University labs and small robot builders need hips, knees, shoulders and waists for small humanoids and light arms. Few can build a drive train themselves. They want a powered rotary joint as one cylinder, with motor, reduction, position sensing and drive electronics inside, from a catalogue. One robot link bolts to its fixed face and the next to its turning face, both from the front. The output must turn endlessly and report its angle at power-up, before it moves. Owners must be able to change the electronics without soldering.

The links exist already. They are metal, and work indoors in a limb's stop-and-go duty. The fixed face is 56 mm across, with six M3 threads and three 4 mm dowel holes on a 50 mm circle. The turning face is 35 mm across, stands 5 mm ahead and has as many holes of the same sizes on a 26.5 mm circle. The harness ends in an XT30 (2+2) plug that carries 48 V and CAN.

The maker is a small turning and gear shop. It cannot hone hardened teeth, and the volume does not pay for dies.

| Target | Value |
|---|---|
| Body diameter | 56 mm |
| Length | at most 80 mm |
| Mass | at most 600 g |
| Torque, rated / peak | 25 / 75 N·m |
| Payload | 8.5 kg held at 0.3 m |
| Top speed | 117 rpm |
| Motor turns per output turn | 36, as buyers' motion models assume |
| Tilting moment at rest | 30 N·m |
| Backlash | at most 15 arc minutes |
| Supply power at rated output | 380 W |
| Temperature | −20 to 80 °C |
| Volume | 1,500 a year |
| Cost to build | at most €350 |

**Design reasoning**

### What the flange asks of the motor

The payload sets the rated torque: 8.5 kg × 9.81 × 0.3 m = 25 N·m. Through 36:1, and with an estimated 94% gear efficiency, the motor must give 25 / (36 × 0.94) = 0.74 N·m rated and 2.2 N·m at peak. It must turn at 117 × 36 = 4,200 rpm.

### Thirty-six to one inside a 56 mm case

A single planetary stage needs a ring 35 times its sun. With a 39 mm ring pitch circle, the sun would be 1.1 mm across. A strain-wave set would have to be bought in, and would take a large share of the €350.

Two equal planetary stages of 6:1 do it with parts that a gear shop makes. Each has a 13-tooth sun, three 26-tooth planets and a 65-tooth ring: 1 + 65/13 = 6. Since (13 + 65) / 3 is a whole number, the planets space evenly. Equal stages share one ring gear, broached in one pull, and that serves the cost.

The module is 0.6, which puts the planets 11.7 mm from the axis. A 13-tooth sun would be undercut at 20 degrees, so the suns are shifted by +0.4 and planets and ring by −0.4. The second stage carries six times the torque, so its planets are 11 mm wide and the first stage's 4 mm.

Every tooth is thinned by 0.015 mm, which gives 0.03 mm of play per mesh. At the second carrier that is 0.03 / 11.7 rad, or 8.8 arc minutes. The first stage adds a sixth of that, and the needles bring the total to about 12.

### A motor wrapped round its own bearings

An inner rotor would put the winding outside. With the same 10.5 mm stator depth inside a 52.4 mm bore, its air gap would lie at 31.4 mm instead of 43 mm. Torque goes with the square of that diameter, so 0.85 N·m would fall to 0.45, about 15 N·m at the flange.

I buy an outer-rotor stator and magnet set instead, 43 × 15 mm, rated at 0.85 N·m and 2.6 N·m peak. The stator's 22 mm bore takes a sleeve with two 686 bearings, so the bearings add no length. A steel cup, 48.6 mm across, carries the magnets and returns their flux through its 1.3 mm wall.

### Carrying 2.1 kN on each planet pin

At peak each second-stage pin carries 75 / (3 × 0.0117) = 2.1 kN. The 5 mm pins are held at both ends, across an 11.4 mm window. Taken as evenly loaded over that window, they bend at about 250 MPa, which suits hardened dowels.

A flange bolted to a separate carrier would have to pass 75 N·m through a joint. Six M3 screws at 2.7 kN each, on a 26.5 mm circle with friction of 0.15, hold 32 N·m, and dowels would have to carry the rest. Flange and carrier are therefore one piece of 7075 aluminium. Steel would weigh 2.8 times as much, and the 3.4 mm rear cheek sees only about 63 MPa under each pin.

Outside each pin hole that cheek has a rim of just 0.55 mm, too thin for a press fit. The pins are located in both cheeks and pressed over their last 3.7 mm into the solid flange. The bending of the three posts between the windows, and the needles' static rating at 2.1 kN, still have to be worked out.

### Getting the reaction out to the fixed link

The ring gear must pass 75 × 35/36 = 73 N·m to the front ring. Its 2 mm flange is clamped between front ring and barrel by six M3 × 12 screws. Their friction holds 6 × 2.7 kN × 0.15 × 25 mm, about 60 N·m. Three 3 mm dowels on a 49 mm circle make this safe. Even alone they would carry 1 kN each, 140 MPa in shear.

### Holding a link that pulls sideways

Two 6706 ball bearings side by side have centres 4 mm apart, so 30 N·m would load each with 7.5 kN. One sealed crossed roller bearing, 30 × 41 × 5 mm, bears 37 N·m at rest. A threaded ring clamps each of its races.

### Reading the output from the back

A sensor at the flange would need wires past the ring gear and the spinning cup. Instead, a 3.17 mm rod runs from the centre cap through both hollow suns, with a magnet in its rear end under the board's middle. A 14-pole ring on the rotor shaft serves a second sensor. That ring has no field on the axis, so it leaves the first sensor alone. No wire crosses the moving joint, and the output can turn endlessly.

### Grease in front, copper behind

A lid in the ring gear carries a 12 × 16 × 3 mm seal that runs on the cup's hub. The main bearing's own seals close the front.

The stator is bonded to an aluminium support, which leads its heat to the case. The transistors press through a thermal pad on the rear cover. Thermistors in the winding and at the bridges cut the current back when either runs hot.

The stator's leads end in five rigid pins, and the board plugs onto them. The harness socket is soldered to the board, with two anchor tabs against the plug's pull. At 380 W it carries 7.9 A of its 15 A.

### Round parts for a turning shop

The housing and most hidden parts are turned, so that seats which must agree are cut in one chucking. Front ring and output carrier are 7075; barrel, support and cover are 6061. All five are anodised. Die castings would need costly tools, and then the same seat cutting.

Suns and planets are hobbed from 16MnCr5 and case-hardened, and an outside gear maker then hones their flanks. Each sun's teeth run on as a stub spline, so one hobbing pass cuts both. The ring gear is 42CrMo4, nitrided with no quench so that its teeth stay as broached. The recess for the lid is wider than the tooth roots, which leaves the broach a clear way through.

### Built towards the rear, serviced from both ends

1. Bearing, lock nut and retainer go onto the output carrier. The planets enter their windows from the side and the pins follow.
2. This goes into the front ring, where the retainer is screwed home. Dowels, ring gear, grease, first stage, lid and barrel follow from the rear, and the rim screws close the gearbox.
3. The motor is built on its support and slid in. Its five screws are unevenly spaced, so it fits one way only.
4. Cap and rod enter from the front, board and cover from the rear.

Cover and board come off with a screwdriver and a hex key, without soldering. Cap and rod pull out at the front.

### Check against the brief

- **Diameter and length:** diameter met, 56 mm. The length is 69.5 mm without a brake, which may add at most 10.5 mm, so to be checked with it.
- **Mass:** to be checked with the brake, for which about 75 g are left. Without it the nominal mass is 525 g, which is my sum of the pieces, so the first unit must be weighed.
- **Rated torque and payload:** to be tested. The motor allows 0.85 × 36 × 0.94 = 29 N·m, but the payload alone uses the full 25, which leaves nothing for the link's own weight; buyers must be asked what that is. In still air the case sheds only an estimated 15 W, so this torque depends on metal links and pauses. How long it can be held, also at 80 °C, must be worked out.
- **Peak torque:** to be tested. The board's 30 A gives an estimated 76 N·m, almost no margin. The second sun's flanks then see an estimated 2,200 MPa, so peaks must be short. Case-hardened flanks endure only about 1,500 MPa, so the number of peaks they survive must be worked out before release.
- **Top speed:** to be tested. The estimated back-EMF nearly uses up the supply there, so as wound, 117 rpm may be for light load only. Rated output there is 306 W, so this stays open: the torque left must be calculated, and if it falls short, a faster winding and a board for more current are needed.
- **Ratio:** met, 36:1.
- **Tilt:** met for tilt alone, 37 N·m at rest. A link that asks more needs a second support.
- **Backlash:** about 12 arc minutes worked out. Runout of the teeth comes on top, so to be tested.
- **Supply power and temperature:** to be tested.
- **Angle at power-up:** not shown. The sensor chips aren't in the model yet, and the 2 mm magnet's field at them has to be worked out.
- **Endless turning, solder-free board change, link faces and plug:** met.
- **Cost and volume:** not costed. Parts and shop hours must be added up for 1,500 a year. The shared ring gear, turned parts, and catalogue bearings and pins serve it. The 4 mm needle cages are made to order and work against it.

Holding the load without current is missed: the model has no brake. A loaded joint sinks when power goes or the thermistors cut the current, and an arm with 8.5 kg on it can crush a hand. Before release it needs a brake that holds the load in both cases. On the rotor, the payload alone asks up to 25 / 36 = 0.69 N·m of it. Its type, its place beside the encoders and its supply from the board have to be worked out, and length, mass, supply power and cost must be added up again with it.

The socket is open, which keeps the unit indoors.

design.py (build123d, millimetres) builds the pieces and their assembly, and ends with product, the parts list, where each made piece names the folder of its shop programs. Its other words: bodies: what moves as one, the first standing still; joins: how the copies of a body hold; joints: a tree, each at 0 in the pose drawn; couples: gears, screws, belts and cables; cables: drawn only; order: each copy with the way it comes from, and how far; show: about six seconds of the product at work; stands: false if it is held, hung or bolted down; mounted: what a wall, door or bench holds; planet: wheels on a carrier; part_of: the larger machine; yearly: how many are made in a year; spec: the ratings, loads, sizes and flows of such a product; drives: what moves each axis; tools: tool points with their payload; tolerances: datums, sizes and fits that matter, by piece. Part 1 of 2:

FILE: design.py
"""Planetary joint actuator, 56 mm, 36 to 1: outer-rotor motor, two planetary stages, two encoders and a CAN driver.

Every piece is built about the actuator's axis, z, which points to the rear. Stations (Z_...) count from the fixed face.
A section is a list of corners (diameter, z) or (diameter, z, chamfer).
"""

import math
from collections import namedtuple

from build123d import *


Drilled = namedtuple("Drilled", "d depth drill drill_depth mouth")
Bearing = namedtuple("Bearing", "bore outside width")
PITCH = {1.6: 0.35, 2: 0.4, 3: 0.5}  # ISO coarse threads
CLEAR = {1.6: 1.8, 2: 2.4, 3: 3.4}  # ISO 273, medium
HEAD = {1.6: 3, 3: 5.5}  # ISO 4762
KEY = {1.6: 1.5, 3: 2.5}
SUNK_HEAD = {2: 4.48}  # ISO 10642
SUNK_KEY = {2: 1.3}
DRILL_POINT = 140
REAM_STOCK = 0.2


def tapped(d, depth):
    return Drilled(d, depth, round(d - PITCH[d], 2), depth + 2 * PITCH[d], d + 0.2)


def reamed(d, depth):
    return Drilled(d, depth, round(d - REAM_STOCK, 1), depth + 0.6, round(d + 0.3, 1))


# Fits and edges
SLIP = 0.02  # off the shaft, at a pilot
PRESS = 0.03  # on a made shaft, in an H7 bore
PIN_PRESS = 0.02  # off the reamer, for 5 mm dowels in aluminium
SMALL_PRESS = 0.01  # off the reamer, for 3 mm dowels in aluminium
ROD_PRESS = 0.02  # on the encoder rod's spigot
SEAT = 0.01  # off the housing's bore, where a ball bearing's outer ring is pressed, N7
JOURNAL = 0.005  # on a journal where the inner ring is pressed, k5; off it where the ring slides, g5
RACE_PLAY = 0.01  # on a bore that needles run in, G6; pins and planets are sorted into sets
BOND = 0.04  # off the shaft, for retaining compound
MAGNET_PLAY = 0.12  # off a ring magnet's seat, for epoxy: its bore is sold within 0.1
PIN_POSITION = 0.02  # the zone for dowels and planet pins
EDGE = 0.15
LEAD = 0.3

# Outside
BODY_D = 56
WAIST_D = 55
WAIST_RAMPS = (6, 1.5)
Z_BARREL = 10
Z_WAIST = (15, 45.5)
Z_SUPPORT = 50.5
Z_COVER = 60.5
Z_END = 64.5
SEAM = 0.1
RIM_CHAMFER = 0.4
OUTPUT_POSE = -3

# Front ring
OPENING_D = 39
LIP = 1
RIM_CIRCLE = 50
RIM_SCREWS = 6
NOTCH_W = 6.5
NOTCH_DEPTH = 3.5
NOTCH_R = 1
MOUNT_THREAD = tapped(3, 5.5)
MOUNT_THREAD_ANGLE = 30
MOUNT_DOWEL = reamed(4, 5)  # H7 for ISO 8734 dowels
MOUNT_DOWEL_ANGLE = -15
DOWEL_D, DOWEL_L = 3, 10  # through the ring gear's flange, into the barrel
KEY_DOWEL_CIRCLE, KEY_DOWEL_ANGLE = 49, 45
KEY_DOWEL_HOLE = reamed(DOWEL_D - SMALL_PRESS, 6)

# Output carrier, in one piece with the flange, and centre cap
FLANGE_D = 35
FLANGE_PROUD = 5
FLANGE_CIRCLE = 26.5
FLANGE_DOWEL = reamed(4, 4.5)  # H7 for ISO 8734 dowels
FLANGE_DOWEL_ANGLE = 60
CAP_D = 16
CAP_T = 2.5
CAP_PLAY = 0.06
CAP_CIRCLE = 12
CAP_COUNTERBORE = (3.2, 1.7)
CAP_THREAD = tapped(1.6, 3.8)._replace(mouth=1.7)
CAP_BOSS = (6, 3)
FLANGE_BORE = (8, 3)  # diameter, z of its floor
ROD_HOLE = 4.5

# Bearings
MAIN_BEARING = Bearing(30, 41, 5)  # crossed rollers; it bears 37 N m of tilt at rest, and a link that asks more needs a second support
MAIN_SHOULDER = (32.5, 0.3)  # the most that the inner ring takes, and the step that clears the seals
CARRIER_BEARING = Bearing(10, 15, 3)  # 6700
ROTOR_BEARING = Bearing(6, 13, 5)  # 686
ROD_BEARING = Bearing(3.175, 6.35, 2.38)  # R144, 1/8 x 1/4 x 3/32 inch
SECOND_NEEDLES = Bearing(5, 8, 10)  # K5x8x10
FIRST_NEEDLES = Bearing(5, 8, 4)  # K5x8, in a short width that is made to order
LOCK_PITCH, LOCK_T = 0.5, 1.8  # threaded rings clamp both rings of the main bearing
LOCK_SLOT = (2.5, 0.6)  # four in each, for a castle spanner
RETAINER_THREAD, RETAINER_BORE = 43, 37
RETAINER_RELIEF = (43.2, 5.1, 6.3)  # diameter, from, to
NUT_THREAD, NUT_D = MAIN_BEARING.bore, 35
NUT_RELIEF = (29.3, 5.4, 6.2)  # diameter, from, to
WASHER_BORE, WASHER_D = 5.1, 10  # DIN 988
FIRST_WASHER_T, SECOND_WASHER_T = 0.2, 0.5
END_PLAY = 0.2  # of the planets

# Gearing: two equal stages of 1 + 65 / 13 = 6 in one ring
MODULE = 0.6
PRESSURE_ANGLE = 20
SUN_TEETH, PLANET_TEETH, RING_TEETH = 13, 26, 65
SHIFT = 0.4  # on the suns; planets and ring have the opposite
THINNING = 0.015  # of each tooth: 10 arc minutes at the flange, 12 with the needles' play
PLANETS = 3
STAGE = 1 + RING_TEETH / SUN_TEETH
PLANET_R = MODULE * (SUN_TEETH + PLANET_TEETH) / 2
SUN_TIP = MODULE * (SUN_TEETH + 2 + 2 * SHIFT - 0.2)  # shortened, to a land of twice the case
SUN_ROOT = MODULE * (SUN_TEETH - 2.5 + 2 * SHIFT)
PLANET_TIP = MODULE * (PLANET_TEETH + 2 - 2 * SHIFT)
PLANET_ROOT = MODULE * (PLANET_TEETH - 2.5 - 2 * SHIFT)
RING_ROOT = MODULE * (RING_TEETH + 2.5 - 2 * SHIFT)
RING_TIP = 37.9  # shortened, to clear the planets' roots
FIRST_FACE, SECOND_FACE = FIRST_NEEDLES.width, 11
SECOND_PLANET_CHAMFER = 0.5  # clears the windows' corners
WASHER_RECESS = (10.3, 0.4)  # a second planet carries its washers into the window
SPLINE = (7.1, 7.8)  # the suns' teeth, cut down to a stub spline
SUN_BORE = 3.5
RING_GEAR_D = 44.4  # a rim of 3.6 modules behind the roots
RING_FLANGE_D = 53.6
RING_DOWEL_HOLE = DOWEL_D + 0.03

# Carriers
Z_RING_GEAR = 8
CAGE_D = 29.5  # passes through the lock nut
PLANET_WINDOW = (17.8, SECOND_FACE + 2 * (SECOND_WASHER_T - WASHER_RECESS[1]) + END_PLAY)
PLANET_WINDOW_R, PLANET_WINDOW_FLOOR = 1.5, 3.3  # its corners, and how near to the axis it is cut
SUN_ROOM = (13.6, Z_RING_GEAR - 0.5)  # diameter, z of its floor, which keeps the second sun in its spline
CAGE_BACK_T = 3.4
SECOND_PIN_L, SECOND_PIN_GRIP = 26, 3.7  # whole, and the end that is pressed into the solid flange
SECOND_PIN_HOLE = reamed(SECOND_NEEDLES.bore, SECOND_PIN_L - SECOND_PIN_GRIP)._replace(mouth=5.2)  # H7 through both cheeks in one pass: their thin rims take no press
SECOND_PIN_SEAT = reamed(SECOND_NEEDLES.bore - PIN_PRESS, SECOND_PIN_L)._replace(mouth=SECOND_PIN_HOLE.d)  # flat-bottomed
FIRST_CARRIER_D, FIRST_CARRIER_T = 32, 2.5
FIRST_CARRIER_SHOULDER = (11.4, 0.3)
FIRST_CARRIER_RECESS = (10.4, 0.3)  # clears the first sun's end
FIRST_CARRIER_WINDOWS = (21, 8)  # circle, diameter
FIRST_PIN_SEAT = 4
FIRST_PIN_HEAD = (9, 0.6)
FIRST_PIN_SPAN = FIRST_FACE + FIRST_WASHER_T + END_PLAY

Z_LOCKS = LIP + MAIN_BEARING.width
Z_CAGE_END = Z_RING_GEAR + PLANET_WINDOW[1] + CAGE_BACK_T
Z_CARRIER_BEARING = Z_CAGE_END - CARRIER_BEARING.width
Z_FIRST_PLATE = Z_CAGE_END + FIRST_CARRIER_SHOULDER[1]
Z_FIRST_STAGE = Z_FIRST_PLATE + FIRST_CARRIER_T

# Gear lid: with its seal, it shuts the grease in and the motor out
Z_LID, Z_LID_WALL = 30.1, (31, 31.8)
LID_RIM = (40.4, 42.4)
LID_COLLAR = (18, 14, 0.4)  # outside, and the bore and thickness of the seal's shoulder
SEAL = Bearing(12, 16, 3)
GREASE = (32.6, 20, 25.5)  # bore, from, to: the store between the two stages

# Motor
STATOR_D, STACK = 43, 15
STATOR_BORE, STATOR_YOKE = 22, 27
SLOTS, POLES = 24, 28
TOOTH_W, SHOE_T, SLOT_MOUTH = 2.2, 1, 1.2
END_WINDING = 2
AIR_GAP, MAGNET_T = 0.3, 1.2
CUP_BORE = STATOR_D + 2 * (AIR_GAP + MAGNET_T)
CUP_D = 48.6  # its wall carries the magnets' flux
CUP_WEB = 0.9
CUP_RECESS, CUP_CROWN_D = (12.1, 19), 21  # the web steps back round the seal; behind the ground land the hub keeps only its grinding stock
Z_ROTOR_SHAFT, Z_CUP, Z_CUP_WEB, Z_CUP_END = 25.9, 30.7, 32.3, 51
Z_STACK = 35.7
Z_ROTOR_BEARINGS = (36.4, 44)
WAVE_WASHER = (10, 12.6, 0.2, 0.8)  # inside, outside, sheet, working height
CIRCLIP_GROOVE, CIRCLIP_T = (5.7, 0.8), 0.7  # DIN 471 for a 6 mm shaft
CIRCLIP_SHIM = (6.1, 8, 0.5)  # on the inner ring alone: it keeps the circlip's lugs off the outer ring and its shield
Z_CIRCLIP_SHIM = Z_ROTOR_BEARINGS[1] + ROTOR_BEARING.width
Z_CIRCLIP = Z_CIRCLIP_SHIM + CIRCLIP_SHIM[2]
Z_WINDING_END = Z_STACK + STACK + END_WINDING

# Barrel and stator support
RIM_SCREW_L = 12
RIM_THREAD = tapped(3, 6.5)
BARREL_DOWEL_HOLE = Drilled(DOWEL_D + 0.2, 2.5, DOWEL_D + 0.2, 2.5, DOWEL_D + 0.8)
BARREL_BORE = 52.4
BARREL_SEAT_L = 9
Z_BARREL_COLLAR = 44  # the wall thickens for the case screws
CASE_BORE = 49.2
CASE_PILOT = (54.4, 1.5)
CASE_CIRCLE, CASE_SCREW_ANGLES = 51.8, (60, 120, 180, 250, 300)  # uneven, so that the motor goes on one way only
CASE_SCREW_L, Z_CASE_SCREW = 8, 54
CASE_THREAD = tapped(1.6, 3.6)._replace(mouth=1.7)
SLEEVE_BORE = 11.4
SLEEVE_SHOULDER = 25
Z_WALL = (53.2, 54.8)
BAY_D = 52
BAY_CORNER = 1.6
COVER_PILOT = (54, 0.8)
COVER_WALL = 1.3
COVER_CIRCLE, COVER_SCREW_ANGLES = 50, (45, 135, 235, 315)  # uneven, so that the cover goes on one way only
COVER_EAR = 4.6
COVER_THREAD = tapped(2, 5.5)
MAGNET_ROOM = (16.5, 52)  # diameter, z of its floor

# Encoders. The rotor's ring has seven pole pairs, half the motor's, and no field on the axis, where the output's sensor lies.
Z_HOLDER, Z_SHAFT_END, Z_RING_FACE, Z_MAGNET_FACE = 50.8, 52.8, 58.4, 58.5
Z_ROD_BEARING = 53.1
ROTOR_MAGNET = (10, 16, 2.5)
OUTPUT_MAGNET = (2, 3)  # on the floor of a pocket in the rod, with which it comes out at the front
HOLDER_D, HOLDER_BORE, HOLDER_ROOM = 12, 5, 7.5
ROD_SEAT = reamed(2.5, 3.6)
ROD_SPIGOT_L = 3.2
Z_ROD = -FLANGE_PROUD + CAP_T + CAP_BOSS[1] - ROD_SPIGOT_L

# Socket and board. Support, board and cover are built with the socket on their +x axis.
SOCKET_ANGLE = 30
WINDOW_W = 14
Z_WINDOW_END = 62
SOCKET = (9.5, 13.6, 5.2)  # XT30 (2+2), right angle: long, wide, high
SOCKET_FACE = 27.1
POWER_PINS = (-1, 4)  # XT30: 5 apart
SIGNAL_PINS = (-5.9, -4.5)
POWER_LEG_X, SIGNAL_LEG_X = SOCKET_FACE - 13.1, 16.5  # XT30PW
ANCHOR_X, ANCHOR_PINS = POWER_LEG_X + 10, (-5.5, 5.5)  # XT30PW: two soldered tabs take the plug's pull
POWER_LEG, SIGNAL_LEG, ANCHOR_LEG, LEG_PROUD = 1.6, 0.6, 0.8, 0.6
POWER_HOLE, SIGNAL_HOLE, ANCHOR_HOLE = 1.9, 0.8, 1
Z_BOARD, BOARD_T, BOARD_D = 60.2, 1.2, 49
TONGUE_END, TONGUE_R = 26.2, 1  # the board runs on under the socket and fills the window
BOARD_SCREWS = (38.6, 19)
BOARD_HOLE, BOARD_NOTCH = 2.2, 5.6
BOARD_THREAD = tapped(2, 4.5)
PAD, PAD_AT = (25, 14, 0.85), (0, 13.4)  # as the transistors squeeze it

# The stator's leads end in five rigid pins. Their bushes key it in the support's wall, and the board plugs onto them.
BRIDGE_PITCH = 9.3
PHASE_PINS = [(BRIDGE_PITCH * (k - 1.5), 13.8) for k in range(3)]
THERMISTOR_AT, THERMISTOR_PITCH = (14.3, 11), 4.4
THERMISTOR_PINS = [(THERMISTOR_AT[0], THERMISTOR_AT[1] + side * THERMISTOR_PITCH / 2) for side in (-1, 1)]
STATOR_PINS = PHASE_PINS + THERMISTOR_PINS
STATOR_PIN = (2, 6.6)
PIN_BUSH, PIN_BUSH_HOLE = (3, 2.8), 3.1
RECEPTACLE = (3, 4.2, 3.8)  # across, high, deep
RECEPTACLE_TAIL, RECEPTACLE_HOLE = (1.8, 1), 2  # it ends inside the board, clear of the thermal pad


# Sections

FRONT_RING_L = Z_BARREL - SEAM
FRONT_RING_OUTSIDE = [(BODY_D, 0, RIM_CHAMFER), (BODY_D, FRONT_RING_L, EDGE)]
FRONT_RING_INSIDE = [(OPENING_D, 0, EDGE), (OPENING_D, LIP), (MAIN_BEARING.outside, LIP), (MAIN_BEARING.outside, RETAINER_RELIEF[1], LEAD),
                     (RETAINER_RELIEF[0], RETAINER_RELIEF[1]), (RETAINER_RELIEF[0], RETAINER_RELIEF[2]), (RETAINER_THREAD, RETAINER_RELIEF[2]), (RETAINER_THREAD, Z_RING_GEAR),
                     (RING_FLANGE_D, Z_RING_GEAR), (RING_FLANGE_D, FRONT_RING_L, LEAD)]

RETAINER_OUTSIDE = [(RETAINER_THREAD, 0, LEAD), (RETAINER_THREAD, LOCK_T)]
RETAINER_INSIDE = [(RETAINER_BORE, 0, EDGE), (RETAINER_BORE, LOCK_T)]

NUT_OUTSIDE = [(MAIN_SHOULDER[0], 0), (MAIN_SHOULDER[0], MAIN_SHOULDER[1]), (NUT_D, MAIN_SHOULDER[1], EDGE), (NUT_D, LOCK_T)]
NUT_INSIDE = [(NUT_THREAD, 0, EDGE), (NUT_THREAD, LOCK_T)]

RING_FLANGE_T, RING_TEETH_L, RING_GEAR_L = (z - Z_RING_GEAR for z in (Z_BARREL, Z_LID, Z_LID_WALL[1]))
RING_GEAR_OUTSIDE = [(RING_FLANGE_D - SLIP, 0, LEAD), (RING_FLANGE_D - SLIP, RING_FLANGE_T, EDGE), (RING_GEAR_D - SLIP, RING_FLANGE_T), (RING_GEAR_D - SLIP, RING_GEAR_L, LEAD)]
RING_GEAR_INSIDE = [(RING_TIP, 0, LEAD), (RING_TIP, RING_TEETH_L, LEAD), (LID_RIM[1], RING_TEETH_L), (LID_RIM[1], RING_GEAR_L, LEAD)]

LID_FRONT, LID_BACK = (z - Z_LID for z in Z_LID_WALL)
LID_L = LID_FRONT + SEAL.width + LID_COLLAR[2]
LID_OUTSIDE = [(LID_RIM[1] - BOND, 0, LEAD), (LID_RIM[1] - BOND, LID_BACK, EDGE), (LID_COLLAR[0], LID_BACK), (LID_COLLAR[0], LID_L, EDGE)]
LID_INSIDE = [(LID_RIM[0], 0), (LID_RIM[0], LID_FRONT), (SEAL.outside, LID_FRONT, LEAD), (SEAL.outside, LID_FRONT + SEAL.width), (LID_COLLAR[1], LID_FRONT + SEAL.width), (LID_COLLAR[1], LID_L)]

BARREL_L, BARREL_SEAT = Z_SUPPORT - SEAM - Z_BARREL, Z_SUPPORT - CASE_PILOT[1] - Z_BARREL
BARREL_OUTSIDE = [(BODY_D, 0, EDGE), (BODY_D, Z_WAIST[0] - Z_BARREL), (WAIST_D, Z_WAIST[0] - Z_BARREL + WAIST_RAMPS[0]),
                  (WAIST_D, Z_WAIST[1] - Z_BARREL - WAIST_RAMPS[1]), (BODY_D, Z_WAIST[1] - Z_BARREL), (BODY_D, BARREL_L, EDGE)]
BARREL_INSIDE = [(RING_GEAR_D, 0, LEAD), (RING_GEAR_D, BARREL_SEAT_L, LEAD), (BARREL_BORE, BARREL_SEAT_L), (BARREL_BORE, Z_BARREL_COLLAR - Z_BARREL), (CASE_BORE, Z_BARREL_COLLAR - Z_BARREL),
                 (CASE_BORE, BARREL_SEAT, EDGE), (CASE_PILOT[0], BARREL_SEAT), (CASE_PILOT[0], BARREL_L, LEAD)]

SUPPORT_L = Z_COVER + COVER_PILOT[1] - Z_SUPPORT
SLEEVE_END, STACK_SEAT = Z_ROTOR_BEARINGS[0] - Z_SUPPORT, Z_STACK + STACK - Z_SUPPORT
MAGNET_FLOOR, WALL_FRONT, BAY_FLOOR, BOARD_SEAT, CASE_SCREW_SEAT = (z - Z_SUPPORT for z in (MAGNET_ROOM[1], *Z_WALL, Z_BOARD, Z_CASE_SCREW))
BEARING_SHOULDERS = (Z_ROTOR_BEARINGS[0] + ROTOR_BEARING.width - Z_SUPPORT, Z_ROTOR_BEARINGS[1] - WAVE_WASHER[3] - Z_SUPPORT)
SUPPORT_TROUGH = [(STATOR_BORE - BOND, SLEEVE_END, LEAD), (STATOR_BORE - BOND, STACK_SEAT), (SLEEVE_SHOULDER, STACK_SEAT), (SLEEVE_SHOULDER, WALL_FRONT), (CASE_BORE, WALL_FRONT), (CASE_BORE, -CASE_PILOT[1])]
SUPPORT_OUTSIDE = [(CASE_PILOT[0] - SLIP, -CASE_PILOT[1], EDGE), (CASE_PILOT[0] - SLIP, 0), (BODY_D, 0, EDGE), (BODY_D, Z_COVER - Z_SUPPORT, EDGE),
                   (COVER_PILOT[0] - 2 * SLIP, Z_COVER - Z_SUPPORT), (COVER_PILOT[0] - 2 * SLIP, SUPPORT_L, LEAD)]
SUPPORT_INSIDE = [(ROTOR_BEARING.outside - SEAT, SLEEVE_END, LEAD), (ROTOR_BEARING.outside - SEAT, BEARING_SHOULDERS[0]), (SLEEVE_BORE, BEARING_SHOULDERS[0]), (SLEEVE_BORE, BEARING_SHOULDERS[1]),
                  (ROTOR_BEARING.outside, BEARING_SHOULDERS[1]), (ROTOR_BEARING.outside, MAGNET_FLOOR, LEAD), (MAGNET_ROOM[0], MAGNET_FLOOR), (MAGNET_ROOM[0], SUPPORT_L)]

COVER_L = Z_END - Z_COVER
COVER_OUTSIDE = [(BODY_D, SEAM, EDGE), (BODY_D, COVER_L, RIM_CHAMFER)]
COVER_INSIDE = [(COVER_PILOT[0], SEAM, EDGE), (COVER_PILOT[0], COVER_PILOT[1]), (0, COVER_PILOT[1]), (0, COVER_L)]

CARRIER_OUTSIDE = [(FLANGE_D, -FLANGE_PROUD, 0.2), (FLANGE_D, LIP - MAIN_SHOULDER[1], EDGE), (MAIN_SHOULDER[0], LIP - MAIN_SHOULDER[1]), (MAIN_SHOULDER[0], LIP), (MAIN_BEARING.bore, LIP),
                   (NUT_THREAD, Z_RING_GEAR - 0.25), (CAGE_D, Z_RING_GEAR), (CAGE_D, Z_CAGE_END, EDGE)]
CARRIER_INSIDE = [(CAP_D, -FLANGE_PROUD, EDGE), (CAP_D, CAP_T - FLANGE_PROUD), (FLANGE_BORE[0], CAP_T - FLANGE_PROUD), FLANGE_BORE, (ROD_HOLE, FLANGE_BORE[1]), (ROD_HOLE, SUN_ROOM[1]),
                  SUN_ROOM, (SUN_ROOM[0], Z_CARRIER_BEARING), (CARRIER_BEARING.outside + SLIP, Z_CARRIER_BEARING), (CARRIER_BEARING.outside + SLIP, Z_CAGE_END, LEAD)]

CAP_L = CAP_T + CAP_BOSS[1]
CAP_OUTSIDE = [(CAP_D - CAP_PLAY, 0, 0.1), (CAP_D - CAP_PLAY, CAP_T, LEAD), (CAP_BOSS[0], CAP_T), (CAP_BOSS[0], CAP_L, LEAD)]

FIRST_CARRIER_L = Z_FIRST_STAGE - Z_CARRIER_BEARING
FIRST_PLATE, FIRST_HUB_L = FIRST_CARRIER_L - FIRST_CARRIER_T, FIRST_CARRIER_L - FIRST_CARRIER_RECESS[1]
FIRST_CARRIER_OUTSIDE = [(CARRIER_BEARING.bore + JOURNAL, 0, 0.2), (CARRIER_BEARING.bore + JOURNAL, CARRIER_BEARING.width), (FIRST_CARRIER_SHOULDER[0], CARRIER_BEARING.width),
                         (FIRST_CARRIER_SHOULDER[0], FIRST_PLATE), (FIRST_CARRIER_D, FIRST_PLATE, EDGE), (FIRST_CARRIER_D, FIRST_CARRIER_L, EDGE)]
FIRST_CARRIER_INSIDE = [(SPLINE[0], 0, EDGE), (SPLINE[0], FIRST_HUB_L, EDGE), (FIRST_CARRIER_RECESS[0], FIRST_HUB_L), (FIRST_CARRIER_RECESS[0], FIRST_CARRIER_L)]

SECOND_SUN_TEETH = Z_CARRIER_BEARING - Z_RING_GEAR
SECOND_SUN_L = SECOND_SUN_TEETH + FIRST_HUB_L
SECOND_SUN_OUTSIDE = [(SUN_TIP, 0, LEAD), (SUN_TIP, SECOND_SUN_TEETH), (SPLINE[1] - SLIP, SECOND_SUN_TEETH), (SPLINE[1] - SLIP, SECOND_SUN_L, LEAD)]

SHAFT_L = Z_SHAFT_END - Z_ROTOR_SHAFT
SHAFT_TEETH, SHAFT_SPLINE = Z_CUP - Z_ROTOR_SHAFT, Z_ROTOR_BEARINGS[0] - Z_ROTOR_SHAFT
SHAFT_GROOVE, SHAFT_SHOULDER = Z_CIRCLIP + CIRCLIP_T - CIRCLIP_GROOVE[1] - Z_ROTOR_SHAFT, Z_HOLDER - Z_ROTOR_SHAFT
SHAFT_OUTSIDE = [(SUN_TIP, 0, LEAD), (SUN_TIP, SHAFT_TEETH), (SPLINE[1] + PRESS, SHAFT_TEETH), (SPLINE[1] + PRESS, SHAFT_SPLINE, LEAD), (ROTOR_BEARING.bore, SHAFT_SPLINE),
                 (ROTOR_BEARING.bore, SHAFT_SHOULDER, 0.1), (HOLDER_BORE + PRESS, SHAFT_SHOULDER), (HOLDER_BORE + PRESS, SHAFT_L, LEAD)]

FIRST_PIN_L = FIRST_CARRIER_T + FIRST_PIN_SPAN + FIRST_PIN_HEAD[1]
FIRST_PIN_OUTSIDE = [(FIRST_PIN_SEAT + PRESS, 0, LEAD), (FIRST_PIN_SEAT + PRESS, FIRST_CARRIER_T), (FIRST_NEEDLES.bore, FIRST_CARRIER_T), (FIRST_NEEDLES.bore, FIRST_CARRIER_T + FIRST_PIN_SPAN),
                     (FIRST_PIN_HEAD[0], FIRST_CARRIER_T + FIRST_PIN_SPAN), (FIRST_PIN_HEAD[0], FIRST_PIN_L, EDGE)]

RACE = SECOND_NEEDLES.outside + RACE_PLAY
FIRST_PLANET_OUTSIDE = [(PLANET_TIP, 0, LEAD), (PLANET_TIP, FIRST_FACE, LEAD)]
FIRST_PLANET_INSIDE = [(RACE, 0, 0.2), (RACE, FIRST_FACE, 0.2)]
SECOND_PLANET_OUTSIDE = [(PLANET_TIP, 0, SECOND_PLANET_CHAMFER), (PLANET_TIP, SECOND_FACE, SECOND_PLANET_CHAMFER)]
SECOND_PLANET_INSIDE = [(WASHER_RECESS[0], 0), WASHER_RECESS, (RACE, WASHER_RECESS[1], 0.2), (RACE, SECOND_FACE - WASHER_RECESS[1], 0.2),
                        (WASHER_RECESS[0], SECOND_FACE - WASHER_RECESS[1]), (WASHER_RECESS[0], SECOND_FACE)]

CUP_L, CUP_FRONT, CUP_HUB_L = (z - Z_CUP for z in (Z_CUP_END, Z_CUP_WEB, Z_STACK))
CUP_LEDGE = CUP_BORE - 1
CUP_OUTSIDE = [(SEAL.bore, 0, 0.4), (SEAL.bore, CUP_FRONT), (CUP_RECESS[0], CUP_FRONT), (CUP_RECESS[0], CUP_HUB_L - CUP_WEB), (CUP_RECESS[1], CUP_HUB_L - CUP_WEB), (CUP_RECESS[1], CUP_FRONT),
               (CUP_D, CUP_FRONT, LEAD), (CUP_D, CUP_L, EDGE)]
CUP_INSIDE = [(SPLINE[0], 0, EDGE), (SPLINE[0], CUP_HUB_L), (CUP_CROWN_D, CUP_HUB_L), (CUP_CROWN_D, CUP_FRONT + CUP_WEB), (CUP_LEDGE, CUP_FRONT + CUP_WEB),
              (CUP_LEDGE, CUP_HUB_L), (CUP_BORE, CUP_HUB_L), (CUP_BORE, CUP_L, LEAD)]

HOLDER_L = Z_RING_FACE - Z_HOLDER
HOLDER_SEAT, HOLDER_SHOULDER = HOLDER_L - ROTOR_MAGNET[2], Z_ROD_BEARING - Z_HOLDER
HOLDER_FLOOR = HOLDER_SHOULDER + ROD_BEARING.width
HOLDER_OUTSIDE = [(HOLDER_D, 0, EDGE), (HOLDER_D, HOLDER_SEAT, EDGE), (ROTOR_MAGNET[0] - MAGNET_PLAY, HOLDER_SEAT), (ROTOR_MAGNET[0] - MAGNET_PLAY, HOLDER_L, LEAD)]
HOLDER_INSIDE = [(HOLDER_BORE, 0, 0.2), (HOLDER_BORE, HOLDER_SHOULDER), (ROD_BEARING.outside + SLIP, HOLDER_SHOULDER), (ROD_BEARING.outside + SLIP, HOLDER_FLOOR, 0.2),
                 (HOLDER_ROOM, HOLDER_FLOOR), (HOLDER_ROOM, HOLDER_L, EDGE)]

ROD_L, ROD_D = Z_MAGNET_FACE - Z_ROD, ROD_BEARING.bore - JOURNAL
ROD_POCKET = (OUTPUT_MAGNET[0] + 0.05, ROD_L - OUTPUT_MAGNET[1])
ROD_OUTSIDE = [(ROD_SEAT.d + ROD_PRESS, 0, 0.2), (ROD_SEAT.d + ROD_PRESS, ROD_SPIGOT_L), (ROD_D, ROD_SPIGOT_L), (ROD_D, ROD_L, 0.2)]
ROD_INSIDE = [(0, 0), (0, ROD_POCKET[1]), ROD_POCKET, (ROD_POCKET[0], ROD_L)]


def bore(d, length, chamfer=0):
    return [(d, 0, chamfer), (d, length, chamfer)]


# Sketches and cutters that several pieces share

def polar(radius, angle):
    return radius * math.cos(math.radians(angle)), radius * math.sin(math.radians(angle))


def spaced(circle, angles, turn=0):
    return [polar(circle / 2, angle + turn) for angle in angles]


def chamfered(corners):
    """The closed run of (diameter, z) through these corners, with their chamfers cut."""
    run = []
    for before, corner, after in zip([corners[-1], *corners], corners, [*corners[1:], corners[0]]):
        size = corner[2] if len(corner) > 2 else 0
        for other in (before, after) if size else ():
            share = size / math.hypot((other[0] - corner[0]) / 2, other[1] - corner[1])
            run.append((corner[0] + (other[0] - corner[0]) * share, corner[1] + (other[1] - corner[1]) * share))
        if not size:
            run.append(corner[:2])
    return run


def section(outside, inside=None):
    """Half the section of a turned piece; outside and inside both run from front to rear."""
    inside = inside or [(0, outside[0][1]), (0, outside[-1][1])]
    with BuildSketch(Plane.XZ) as half:
        with BuildLine():
            Polyline([(d / 2, z) for d, z in chamfered(outside + inside[::-1])], close=True)
        make_face()
    return half.sketch


def blind_hole(hole, angle=DRILL_POINT):
    """A tapped or reamed hole from z = 0 down, with its countersink and the drill's point."""
    point = hole.drill / 2 / math.tan(math.radians(angle / 2))
    wall = list(dict.fromkeys([(hole.mouth, 0), (hole.d, (hole.d - hole.mouth) / 2), (hole.d, -hole.depth), (hole.drill, -hole.depth), (hole.drill, -hole.drill_depth)]))
    with BuildPart() as cutter:
        revolve(section(wall, [(0, 0), (0, -hole.drill_depth - point)]), Axis.Z)
    return cutter.part


def facing_front(z):
    """A face that looks to the front; angles on it count as on the rear faces, with the sign turned."""
    return Plane((0, 0, z), x_dir=(1, 0, 0), z_dir=(0, 0, -1))


def flank(teeth, shift, thinning, inner, outer, steps=4):
    """Points (radius, half the tooth's angle) up one involute flank, between two diameters."""
    alpha = math.radians(PRESSURE_ANGLE)
    base, involute = MODULE * teeth / 2 * math.cos(alpha), lambda a: math.tan(a) - a
    half = (math.pi / 2 + 2 * shift * math.tan(alpha) - thinning / MODULE) / teeth + involute(alpha)
    start = max(inner / 2, base)
    radii = [start + (outer / 2 - start) * (k / steps) ** 1.5 for k in range(steps + 1)]
    return [(r, math.degrees(half - involute(math.acos(min(base / r, 1))))) for r in [inner / 2] * (inner / 2 < base) + radii]


def toothed(teeth, shift, thinning, inner, outer):
    """The outline of a spur gear, with a tooth on +x."""
    side, pitch = flank(teeth, shift, thinning, inner, outer), 360 / teeth
    with BuildLine() as tooth:
        for way in (-1, 1):
            points = [polar(r, way * angle) for r, angle in side]
            if len(points) > 5:  # radial below the base circle
                Line(points[:2])
            Spline(points[-5:])
        ThreePointArc([polar(outer / 2, way * side[-1][1]) for way in (-1, 0, 1)])
        ThreePointArc([polar(inner / 2, angle) for angle in (side[0][1], pitch / 2, pitch - side[0][1])])
    with BuildSketch() as outline:
        make_face([place * edge for place in PolarLocations(0, teeth) for edge in tooth.edges()])
    return outline.sketch


RING_SPACES = (RING_TEETH, -SHIFT, -THINNING, RING_TIP, RING_ROOT)
SPLINE_SPACES = (SUN_TEETH, SHIFT, 0, *SPLINE)


def sun_teeth():
    return toothed(SUN_TEETH, SHIFT, THINNING, SUN_ROOT, SUN_TIP + 0.1)


def notches(circle, width, count, angle=0):
    """Slots that start on a circle and open to the outside."""
    with BuildSketch() as slots:
        with PolarLocations(circle / 2, count, angle):
            with Locations((circle / 4, 0)):
                SlotCenterToCenter(circle / 2, width)
    return slots.sketch


def ring_lands():
    """What the six notches leave of the front ring's face."""
    with BuildSketch() as lands:
        Circle(BODY_D / 2)
        add(notches(RIM_CIRCLE, NOTCH_W, RIM_SCREWS), mode=Mode.SUBTRACT)
        fillet([v for v in lands.vertices() if abs(math.hypot(v.X, v.Y) - BODY_D / 2) < 0.01], NOTCH_R)
    return lands.sketch


def spanner_slots():
    with BuildSketch() as slots, PolarLocations(RETAINER_THREAD / 2, 4):
        Rectangle(RETAINER_THREAD / 2, LOCK_SLOT[0])
    return slots.sketch


def window():
    with BuildSketch() as gap:
        Rectangle(BODY_D, WINDOW_W, align=(Align.MIN, Align.CENTER))
    return gap.sketch


def bay(posts=False):
    """The room for the board, between the ears of the cover's screws; with posts, the room in front of the board."""
    with BuildSketch() as room:
        Circle(BAY_D / 2)
        with Locations(spaced(COVER_CIRCLE, COVER_SCREW_ANGLES)):
            Circle(COVER_EAR / 2, mode=Mode.SUBTRACT)
        if posts:
            with GridLocations(BOARD_SCREWS[0] + BAY_D / 2, BOARD_SCREWS[1], 2, 2):
                SlotCenterToCenter(BAY_D / 2, BOARD_SCREWS[1] - WINDOW_W, mode=Mode.SUBTRACT)
        corners = [v for v in room.vertices() if abs(math.hypot(v.X, v.Y) - BAY_D / 2) < 0.01]
        fillet([v for v in corners if abs(v.Y) > (WINDOW_W / 2 + 1 if v.X > 0 else 1)], BAY_CORNER)
        if posts:
            add(window())
    return room.sketch


def board_outline():
    with BuildSketch() as outline:
        Circle(BOARD_D / 2)
        Rectangle(TONGUE_END, SOCKET[1], align=(Align.MIN, Align.CENTER))
        fillet([v for v in outline.vertices() if v.X > 0 and abs(abs(v.Y) - SOCKET[1] / 2) < 0.01], TONGUE_R)
        with Locations(spaced(COVER_CIRCLE, COVER_SCREW_ANGLES)):
            Circle(BOARD_NOTCH / 2, mode=Mode.SUBTRACT)
    return outline.sketch


# Housing

def make_front_ring():
    with BuildPart() as ring:
        revolve(section(FRONT_RING_OUTSIDE, FRONT_RING_INSIDE), Axis.Z)
        with BuildSketch():
            Circle(BODY_D)
            add(ring_lands(), mode=Mode.SUBTRACT)
        extrude(amount=NOTCH_DEPTH, mode=Mode.SUBTRACT)
        with PolarLocations(RIM_CIRCLE / 2, RIM_SCREWS):
            Hole(CLEAR[3] / 2)
        with Locations(facing_front(0)):
            with PolarLocations(RIM_CIRCLE / 2, 6, -MOUNT_THREAD_ANGLE):
                add(blind_hole(MOUNT_THREAD), mode=Mode.SUBTRACT)
            with PolarLocations(RIM_CIRCLE / 2, 3, -MOUNT_DOWEL_ANGLE):
                add(blind_hole(MOUNT_DOWEL), mode=Mode.SUBTRACT)
        with Locations((0, 0, Z_RING_GEAR)), PolarLocations(KEY_DOWEL_CIRCLE / 2, 3, KEY_DOWEL_ANGLE):
            add(blind_hole(KEY_DOWEL_HOLE), mode=Mode.SUBTRACT)
    return ring.part


def make_bearing_retainer():
    with BuildPart() as retainer:
        revolve(section(RETAINER_OUTSIDE, RETAINER_INSIDE), Axis.Z)
        with BuildSketch(Plane.XY.offset(LOCK_T)):
            add(spanner_slots())
        extrude(amount=-LOCK_SLOT[1], mode=Mode.SUBTRACT)
    return retainer.part


def make_ring_gear():
    with BuildPart() as gear:
        revolve(section(RING_GEAR_OUTSIDE, RING_GEAR_INSIDE), Axis.Z)
        extrude(toothed(*RING_SPACES[:3], RING_TIP - 0.1, RING_ROOT), RING_GEAR_L, dir=(0, 0, 1), mode=Mode.SUBTRACT)
        extrude(notches(RIM_CIRCLE, CLEAR[3], RIM_SCREWS), RING_FLANGE_T, mode=Mode.SUBTRACT)
        with Locations(facing_front(0)), PolarLocations(KEY_DOWEL_CIRCLE / 2, 3, -KEY_DOWEL_ANGLE):
            CounterSinkHole(RING_DOWEL_HOLE / 2, RING_DOWEL_HOLE / 2 + EDGE, RING_FLANGE_T, 90)
    return gear.part


def make_gear_lid():
    with BuildPart() as lid:
        revolve(section(LID_OUTSIDE, LID_INSIDE), Axis.Z)
    return lid.part


def make_barrel():
    with BuildPart() as barrel:
        revolve(section(BARREL_OUTSIDE, BARREL_INSIDE), Axis.Z)
        with Locations(facing_front(0)):
            with PolarLocations(RIM_CIRCLE / 2, RIM_SCREWS):
                add(blind_hole(RIM_THREAD), mode=Mode.SUBTRACT)
            with PolarLocations(KEY_DOWEL_CIRCLE / 2, 3, -KEY_DOWEL_ANGLE):
                add(blind_hole(BARREL_DOWEL_HOLE), mode=Mode.SUBTRACT)
        with Locations((0, 0, BARREL_SEAT)), Locations(spaced(CASE_CIRCLE, CASE_SCREW_ANGLES, SOCKET_ANGLE)):
            add(blind_hole(CASE_THREAD), mode=Mode.SUBTRACT)
    return barrel.part


def make_stator_support():
    with BuildPart() as support:
        revolve(section(SUPPORT_TROUGH + SUPPORT_OUTSIDE, SUPPORT_INSIDE), Axis.Z)
        with Locations((0, 0, SUPPORT_L)), Locations(spaced(CASE_CIRCLE, CASE_SCREW_ANGLES)):
            CounterBoreHole(CLEAR[1.6] / 2, CAP_COUNTERBORE[0] / 2, SUPPORT_L - CASE_SCREW_SEAT)
        with BuildSketch(Plane.XY.offset(BOARD_SEAT)):
            add(bay())
            add(window())
        extrude(amount=SUPPORT_L, mode=Mode.SUBTRACT)
        with BuildSketch(Plane.XY.offset(BAY_FLOOR)):
            add(bay(posts=True))
        extrude(amount=SUPPORT_L, mode=Mode.SUBTRACT)
        with Locations(facing_front(WALL_FRONT)), Locations([(x, -y) for x, y in STATOR_PINS]):
            CounterSinkHole(PIN_BUSH_HOLE / 2, PIN_BUSH_HOLE / 2 + EDGE, BAY_FLOOR - WALL_FRONT, 90)
        with Locations((0, 0, BOARD_SEAT)), GridLocations(*BOARD_SCREWS, 2, 2):
            add(blind_hole(BOARD_THREAD), mode=Mode.SUBTRACT)
        with Locations((0, 0, SUPPORT_L)), Locations(spaced(COVER_CIRCLE, COVER_SCREW_ANGLES)):
            add(blind_hole(COVER_THREAD), mode=Mode.SUBTRACT)
    return support.part


def make_rear_cover():
    with BuildPart() as cover:
        revolve(section(COVER_OUTSIDE, COVER_INSIDE), Axis.Z)
        extrude(bay(), COVER_L - COVER_WALL, mode=Mode.SUBTRACT)
        extrude(window(), Z_WINDOW_END - Z_COVER, mode=Mode.SUBTRACT)
        with Locations((0, 0, COVER_L)), Locations(spaced(COVER_CIRCLE, COVER_SCREW_ANGLES)):
            CounterSinkHole(CLEAR[2] / 2, SUNK_HEAD[2] / 2, counter_sink_angle=90)
    return cover.part


# Output

def make_output_carrier():
    """Flange, bearing seat and planet cage in one piece, so that the output torque crosses no joint."""
    with BuildPart() as carrier:
        revolve(section(CARRIER_OUTSIDE, CARRIER_INSIDE), Axis.Z)
        with BuildSketch(Plane.XY.offset(NUT_RELIEF[1])):
            Circle(FLANGE_D / 2)
            Circle(NUT_RELIEF[0] / 2, mode=Mode.SUBTRACT)
        extrude(amount=NUT_RELIEF[2] - NUT_RELIEF[1], mode=Mode.SUBTRACT)
        with Locations(facing_front(-FLANGE_PROUD)):
            with PolarLocations(FLANGE_CIRCLE / 2, 6, -MOUNT_THREAD_ANGLE):
                add(blind_hole(MOUNT_THREAD), mode=Mode.SUBTRACT)
            with PolarLocations(FLANGE_CIRCLE / 2, 3, -FLANGE_DOWEL_ANGLE):
                add(blind_hole(FLANGE_DOWEL), mode=Mode.SUBTRACT)
        with Locations(facing_front(CAP_T - FLANGE_PROUD)), PolarLocations(CAP_CIRCLE / 2, 6):
            add(blind_hole(CAP_THREAD), mode=Mode.SUBTRACT)
        with Locations((0, 0, Z_CAGE_END)), PolarLocations(PLANET_R, PLANETS):
            add(blind_hole(SECOND_PIN_HOLE), mode=Mode.SUBTRACT)
            add(blind_hole(SECOND_PIN_SEAT, 180), mode=Mode.SUBTRACT)
        for k in range(PLANETS):
            with BuildSketch(Plane.YZ.rotated((0, 0, 360 * k / PLANETS)).offset(PLANET_WINDOW_FLOOR)), Locations((0, Z_RING_GEAR)):
                RectangleRounded(*PLANET_WINDOW, PLANET_WINDOW_R, align=(Align.CENTER, Align.MIN))
            extrude(amount=CAGE_D / 2, mode=Mode.SUBTRACT)
    return carrier.part


def make_lock_nut():
    with BuildPart() as nut:
        revolve(section(NUT_OUTSIDE, NUT_INSIDE), Axis.Z)
        with BuildSketch(Plane.XY.offset(LOCK_T)):
            add(spanner_slots())
        extrude(amount=-LOCK_SLOT[1], mode=Mode.SUBTRACT)
    return nut.part


def make_centre_cap():
    with BuildPart() as cap:
        revolve(section(CAP_OUTSIDE), Axis.Z)
        with Locations(facing_front(0)), PolarLocations(CAP_CIRCLE / 2, 6):
            CounterBoreHole(CLEAR[1.6] / 2, CAP_COUNTERBORE[0] / 2, CAP_COUNTERBORE[1])
        with Locations((0, 0, CAP_L)):
            add(blind_hole(ROD_SEAT), mode=Mode.SUBTRACT)
    return cap.part


def make_encoder_rod():
    with BuildPart() as rod:
        revolve(section(ROD_OUTSIDE, ROD_INSIDE), Axis.Z)
    return rod.part


# Gears and rotor

def make_planet(outside, inside):
    with BuildPart() as planet:
        revolve(section(outside, inside), Axis.Z)
        extrude(toothed(PLANET_TEETH, -SHIFT, THINNING, PLANET_ROOT, PLANET_TIP + 0.1), outside[-1][1], dir=(0, 0, 1), mode=Mode.INTERSECT)
    return planet.part


def make_second_planet():
    return make_planet(SECOND_PLANET_OUTSIDE, SECOND_PLANET_INSIDE)


def make_first_planet():
    return make_planet(FIRST_PLANET_OUTSIDE, FIRST_PLANET_INSIDE)


def make_second_sun():
    with BuildPart() as sun:
        revolve(section(SECOND_SUN_OUTSIDE, bore(SUN_BORE, SECOND_SUN_L)), Axis.Z)
        extrude(sun_teeth(), SECOND_SUN_L, dir=(0, 0, 1), mode=Mode.INTERSECT)
    return sun.part


def make_first_carrier():
    with BuildPart() as carrier:
        revolve(section(FIRST_CARRIER_OUTSIDE, FIRST_CARRIER_INSIDE), Axis.Z)
        with PolarLocations(FIRST_CARRIER_WINDOWS[0] / 2, PLANETS, 180 / PLANETS):
            Hole(FIRST_CARRIER_WINDOWS[1] / 2)
        extrude(toothed(*SPLINE_SPACES[:3], SPLINE[0] - 0.1, SPLINE[1]), FIRST_CARRIER_L, dir=(0, 0, 1), mode=Mode.SUBTRACT)
        with Locations((0, 0, FIRST_CARRIER_L)), PolarLocations(PLANET_R, PLANETS):
            CounterSinkHole(FIRST_PIN_SEAT / 2, FIRST_PIN_SEAT / 2 + EDGE, counter_sink_angle=90)
    return carrier.part


def make_first_planet_pin():
    with BuildPart() as pin:
        revolve(section(FIRST_PIN_OUTSIDE), Axis.Z)
    return pin.part


def make_rotor_shaft():
    with BuildPart() as shaft:
        revolve(section(SHAFT_OUTSIDE, bore(SUN_BORE, SHAFT_L)), Axis.Z)
        extrude(sun_teeth(), SHAFT_L, dir=(0, 0, 1), mode=Mode.INTERSECT)
        with BuildSketch(Plane.XY.offset(SHAFT_GROOVE)):
            Circle(ROTOR_BEARING.bore)
            Circle(CIRCLIP_GROOVE[0] / 2, mode=Mode.SUBTRACT)
        extrude(amount=CIRCLIP_GROOVE[1], mode=Mode.SUBTRACT)
    return shaft.part


def make_rotor_cup():
    with BuildPart() as cup:
        revolve(section(CUP_OUTSIDE, CUP_INSIDE), Axis.Z)
        extrude(toothed(*SPLINE_SPACES[:3], SPLINE[0] - 0.1, SPLINE[1]), CUP_HUB_L, dir=(0, 0, 1), mode=Mode.SUBTRACT)
    return cup.part


def make_magnet_holder():
    with BuildPart() as holder:
        revolve(section(HOLDER_OUTSIDE, HOLDER_INSIDE), Axis.Z)
    return holder.part


def make_driver_board():
    with BuildPart() as board:
        extrude(board_outline(), BOARD_T)
        with GridLocations(*BOARD_SCREWS, 2, 2):
            Hole(BOARD_HOLE / 2)
        for x, pins, hole in ((POWER_LEG_X, POWER_PINS, POWER_HOLE), (SIGNAL_LEG_X, SIGNAL_PINS, SIGNAL_HOLE), (ANCHOR_X, ANCHOR_PINS, ANCHOR_HOLE)):
            with Locations([(x, y) for y in pins]):
                Hole(hole / 2)
        with Locations(STATOR_PINS):
            Hole(RECEPTACLE_HOLE / 2)
    return board.part


# Bought parts

def make_stator_stack():
    with BuildPart() as stack:
        with BuildSketch():
            Circle(STATOR_D / 2)
            Circle(STATOR_D / 2 - SHOE_T, mode=Mode.SUBTRACT)
            with PolarLocations(STATOR_D / 2, SLOTS, 180 / SLOTS):
                Rectangle(4 * SHOE_T, SLOT_MOUTH, mode=Mode.SUBTRACT)
            with PolarLocations(0, SLOTS):
                Rectangle((STATOR_D - SHOE_T) / 2, TOOTH_W, align=(Align.MIN, Align.CENTER))
            Circle(STATOR_YOKE / 2)
            Circle(STATOR_BORE / 2, mode=Mode.SUBTRACT)
        extrude(amount=STACK)
    return stack.part


def make_stator_windings():
    # Each coil is drawn as one block of copper
    inner, outer, front, rear = STATOR_YOKE + 0.4, STATOR_D - 2 * SHOE_T - 0.4, -END_WINDING, STACK + END_WINDING
    with BuildPart() as coils:
        revolve(section([(outer, front, 0.7), (outer, rear, 0.7)], [(inner, front, 0.7), (inner, rear, 0.7)]), Axis.Z)
        with PolarLocations(STATOR_D / 2, SLOTS):
            Box(STATOR_D / 2, TOOTH_W, STACK, align=(Align.CENTER, Align.CENTER, Align.MIN), mode=Mode.SUBTRACT)
        with Locations((0, 0, rear - 0.8)), PolarLocations(STATOR_D / 2, SLOTS, 180 / SLOTS):  # the coils are linked at the rear
            Box(STATOR_D / 2, 0.4, 2 * STACK, align=(Align.CENTER, Align.CENTER, Align.MAX), mode=Mode.SUBTRACT)
    return coils.part


def make_rotor_magnets():
    # The separate magnets are drawn as one grooved ring
    with BuildPart() as magnets:
        with BuildSketch():
            Circle((CUP_BORE - BOND) / 2)
            Circle(STATOR_D / 2 + AIR_GAP, mode=Mode.SUBTRACT)
            with PolarLocations(STATOR_D / 2 + AIR_GAP, POLES):  # between the magnets
                Rectangle(2 * MAGNET_T - 0.8, 0.8, mode=Mode.SUBTRACT)
        extrude(amount=STACK)
    return magnets.part

def make_main_bearing_ring(outer):
    """The row of crossed rollers is drawn as a ridge on the inner ring."""
    size, roller = MAIN_BEARING, 2
    pitch, middle, half = (size.bore + size.outside) / 2, size.width / 2, roller / math.sqrt(2)
    with BuildPart() as ring:
        if outer:
            track = [(pitch + 0.5, 0), (pitch + 0.5, middle - half), (pitch + 0.5 + 2 * half, middle), (pitch + 0.5, middle + half), (pitch + 0.5, size.width)]
            revolve(section(bore(size.outside, size.width, 0.2), track), Axis.Z)
        else:
            track = [(pitch - 0.5, 0), (pitch - 0.5, middle - half), (pitch, middle - half), (pitch + 2 * half, middle), (pitch, middle + half), (pitch - 0.5, middle + half), (pitch - 0.5, size.width)]
            revolve(section(track, bore(size.bore, size.width, 0.2)), Axis.Z)
    return ring.part


def make_ball_bearing_ring(size, outer):
    """Shields and balls are drawn with the outer ring, the balls as a ridge in the inner ring's groove."""
    wall, recess = (size.outside - size.bore) / 2, 0.06 * size.width
    race, land = size.bore + 0.63 * wall, size.outside - 0.55 * wall
    middle, groove = size.width / 2, 0.12 * wall
    track = lambda d: [(d, middle - groove), (d - 2 * groove, middle), (d, middle + groove)]
    with BuildPart() as ring:
        if outer:
            shields = [(land, 0), (land, recess), (race + 0.1, recess), *track(race + 0.1), (race + 0.1, size.width - recess), (land, size.width - recess), (land, size.width)]
            revolve(section(bore(size.outside, size.width, 0.1), shields), Axis.Z)
        else:
            revolve(section([(race, 0), *track(race), (race, size.width)], bore(size.bore, size.width, 0.1)), Axis.Z)
    return ring.part


def make_needles(size, count):
    roller, middle = (size.outside - size.bore) / 2, (size.outside + size.bore) / 4
    with BuildPart() as needles:
        with Locations((0, 0, size.width / 2)):
            Cylinder(middle + roller / 4, size.width - 0.1)  # the cage
            Cylinder(middle - roller / 4, size.width, mode=Mode.SUBTRACT)
            with PolarLocations(middle, count):
                Cylinder(roller / 2 - 0.01, size.width - 1.2)
    return needles.part


def make_ring(inside, outside, thickness, edge=0):
    with BuildPart() as ring:
        revolve(section(bore(outside, thickness, edge), bore(inside, thickness, edge)), Axis.Z)
    return ring.part


def make_dowel(d, length):
    with BuildPart() as pin:
        revolve(section(bore(d, length, 0.1 * d)), Axis.Z)
    return pin.part


def make_seal():
    """The lip looks to the front, toward the grease."""
    shaft, seat, width = SEAL
    outside = [(seat, 0, 0.2), (seat, width, LEAD)]
    inside = [(seat - 1.4, 0), (seat - 1.4, width - 0.8), (shaft + 1.4, width - 0.8), (shaft + 1.4, 0.5), (shaft + 0.6, 0.5), (shaft, 0.8), (shaft, 1), (shaft + 0.9, 1.9), (shaft + 0.9, width)]
    with BuildPart() as seal:
        revolve(section(outside, inside), Axis.Z)
    return seal.part


def make_wave_washer():
    inside, outside, sheet, high = WAVE_WASHER
    wave = (high - sheet) / 2
    rims = [Edge.make_spline([(*polar(d / 2, a), wave + wave * math.cos(math.radians(3 * a))) for a in range(0, 360, 10)], periodic=True) for d in (inside, outside)]
    with BuildPart() as washer:
        extrude(Face.make_surface_from_curves(*rims), sheet, dir=(0, 0, 1))
    return washer.part


def make_circlip():
    inner, back, lug, lug_w, gap, eye = CIRCLIP_GROOVE[0] / 2, 1.3, 2.7, 2.4, 1.5, 1.2
    with BuildPart() as clip:
        with BuildSketch():
            with Locations((0, 0.2 * back)):
                Circle(inner + 0.8 * back)
            with Locations((0, -0.6 * inner)):
                Rectangle(gap + 2 * lug_w, inner + lug, align=(Align.CENTER, Align.MAX))
            Circle(inner + lug, mode=Mode.INTERSECT)
            Circle(inner, mode=Mode.SUBTRACT)
            Rectangle(gap, inner + 2 * lug, align=(Align.CENTER, Align.MAX), mode=Mode.SUBTRACT)
            with Locations((0, -inner - 1)), GridLocations(gap + lug_w, 0, 2, 1):
                Circle(eye / 2, mode=Mode.SUBTRACT)
        extrude(amount=CIRCLIP_T)
    return clip.part


def make_cap_screw(d, length):
    with BuildPart() as screw:
        revolve(section([(d, -length, 0.12 * d), (d, 0), (HEAD[d], 0), (HEAD[d], d, 0.09 * d)]), Axis.Z)
        with BuildSketch(Plane.XY.offset(d)):
            RegularPolygon(KEY[d] / 2, 6, major_radius=False)
        extrude(amount=-0.55 * d, mode=Mode.SUBTRACT)
    return screw.part


def make_sunk_screw(d, length):
    with BuildPart() as screw:
        revolve(section([(d, -length, 0.1 * d), (d, (d - SUNK_HEAD[d]) / 2), (SUNK_HEAD[d], 0)]), Axis.Z)
        with BuildSketch():
            RegularPolygon(SUNK_KEY[d] / 2, 6, major_radius=False)
        extrude(amount=-0.44 * d, mode=Mode.SUBTRACT)
    return screw.part


def make_pan_screw(d, length):
    with BuildPart() as screw:
        revolve(section([(d, -length, 0.12 * d), (d, 0), (2 * d, 0), (2 * d, 0.8 * d)]), Axis.Z)
        fillet(screw.edges().group_by(Axis.Z)[-1], 0.42 * d)
        with BuildSketch(Plane.XY.offset(0.8 * d)), PolarLocations(0, 2, 0, 180):
            Rectangle(d, 0.25 * d)
        extrude(amount=-0.45 * d, mode=Mode.SUBTRACT)
    return screw.part


def make_socket_housing():
    """XT30 (2+2): it lies on the board's front face, z = 0, and opens to +x."""
    long, wide, high = SOCKET
    wall, deep = 0.5, 6
    power, signal = sum(POWER_PINS) / 2, sum(SIGNAL_PINS) / 2
    with BuildPart() as housing:
        with Locations((SOCKET_FACE, 0, 0)):
            Box(long, wide, high, align=(Align.MAX, Align.CENTER, Align.MAX))
        with BuildSketch(Plane.YZ.offset(SOCKET_FACE)) as mouths:
            with Locations((power, -high / 2)):
                Rectangle(wide - 2 * (power + wall), high - 2 * wall)
            chamfer(mouths.vertices().group_by(Axis.X)[-1], 1)  # the plug goes in one way only
            with Locations((signal, -high / 2)):
                Rectangle(wide + 2 * (signal - wall), high - 2 * wall)
        extrude(amount=-deep, mode=Mode.SUBTRACT)
        with Locations([(0, y, 0) for y in POWER_PINS]):
            add(make_power_contact(), mode=Mode.SUBTRACT)
        with Locations([(0, y, 0) for y in SIGNAL_PINS]):
            add(make_signal_contact(), mode=Mode.SUBTRACT)
        with Locations([(ANCHOR_X, y, 0) for y in ANCHOR_PINS]):
            add(make_anchor_tab(), mode=Mode.SUBTRACT)
    return housing.part


def make_contact(d, tip, leg, leg_x, split):
    height = SOCKET[2] / 2
    with BuildPart() as contact:
        with BuildSketch(Plane.YZ.offset(tip)), Locations((0, -height)):
            Circle(d / 2)
        extrude(amount=leg_x - d * 0.6 - tip)
        fillet(contact.edges().sort_by(Axis.X)[-1], 0.3 * d)
        with Locations((leg_x, 0, -height)):
            Cylinder(leg / 2, height + BOARD_T + LEG_PROUD, align=(Align.CENTER, Align.CENTER, Align.MIN))
        if split:
            with BuildSketch(Plane.YZ.offset(tip)), Locations((0, -height)), PolarLocations(0, 2, 0, 180):
                Rectangle(d + 1, split)
            extrude(amount=-3.5, mode=Mode.SUBTRACT)
    return contact.part


def make_power_contact():
    return make_contact(2, SOCKET_FACE - 0.1, POWER_LEG, POWER_LEG_X, 0.2)


def make_signal_contact():
    return make_contact(0.8, SOCKET_FACE - 3, SIGNAL_LEG, SIGNAL_LEG_X, 0)


def make_anchor_tab():
    root = 0.45
    with BuildPart() as tab:
        revolve(section([(ANCHOR_LEG, -root), (ANCHOR_LEG, BOARD_T + LEG_PROUD, EDGE)]), Axis.Z)
    return tab.part


def make_stator_pin():
    d, length = STATOR_PIN
    with BuildPart() as pin:
        revolve(section([(d, 0), (d, length, 0.5)]), Axis.Z)
    return pin.part


def make_receptacle():
    """It stands on the board's front face, z = 0. The spring clip inside is drawn as a plain bore"""
    (d, high, deep), (tail, tail_l), pin = RECEPTACLE, RECEPTACLE_TAIL, STATOR_PIN[0]
    with BuildPart() as socket:
        revolve(section([(d, -high), (d, 0), (tail, 0), (tail, tail_l)], [(pin, -high, LEAD), (pin, deep - high), (0, deep - high), (0, tail_l)]), Axis.Z)
    return socket.part


def make_thermistor():
    """A chip in resin, on the end winding between the bushes of its two pins."""
    with BuildPart() as chip:
        Box(1.6, THERMISTOR_PITCH - PIN_BUSH[0], 0.4, align=(Align.CENTER, Align.CENTER, Align.MIN))
    return chip.part


def make_thermal_pad():
    with BuildPart() as pad:
        Box(*PAD, align=(Align.CENTER, Align.CENTER, Align.MAX))
    return pad.part



AXIS = Location((0, 0, BODY_D / 2), (-90, 0, 0))
HEAD_FRONT = Rot(180, 0, 0)


def at(z, angle=0, radius=0):
    return AXIS * Rot(0, 0, angle) * Pos(radius, 0, z)


def around(z, diameter, count, angle=0):
    return [at(z, angle + 360 * k / count, diameter / 2) for k in range(count)]


def rear(x, y, z):
    return at(z, SOCKET_ANGLE) * Pos(x, y, 0)


def sun_angle(planet_angle):
    """How a sun stands when a planet, rolled along the ring, has come to this angle."""
    return 180 / SUN_TEETH + STAGE * planet_angle


def planets(z, angle):
    return [at(z, turn, PLANET_R) * Rot(0, 0, -turn * RING_TEETH / PLANET_TEETH) for turn in (angle + 360 * k / PLANETS for k in range(PLANETS))]


def on_pins(z, angle):
    return around(z, 2 * PLANET_R, PLANETS, angle)


FIRST_ANGLE = sun_angle(OUTPUT_POSE)
ROTOR_ANGLE = sun_angle(FIRST_ANGLE)
SECOND_PLANETS = planets(Z_RING_GEAR + (PLANET_WINDOW[1] - SECOND_FACE) / 2, OUTPUT_POSE)
FIRST_PLANETS = planets(Z_FIRST_STAGE + FIRST_WASHER_T + END_PLAY / 2, FIRST_ANGLE)
Z_SECOND_WASHERS = (Z_RING_GEAR, Z_RING_GEAR + PLANET_WINDOW[1] - SECOND_WASHER_T)

if __name__ == "__main__":
    dowel, second_pin, first_pin = make_dowel(DOWEL_D, DOWEL_L), make_dowel(SECOND_NEEDLES.bore, SECOND_PIN_L), make_first_planet_pin()
    second_planet, first_planet = make_second_planet(), make_first_planet()
    second_needles, first_needles = make_needles(SECOND_NEEDLES, 8), make_needles(FIRST_NEEDLES, 8)
    second_washer, first_washer = (make_ring(WASHER_BORE, WASHER_D, thickness) for thickness in (SECOND_WASHER_T, FIRST_WASHER_T))
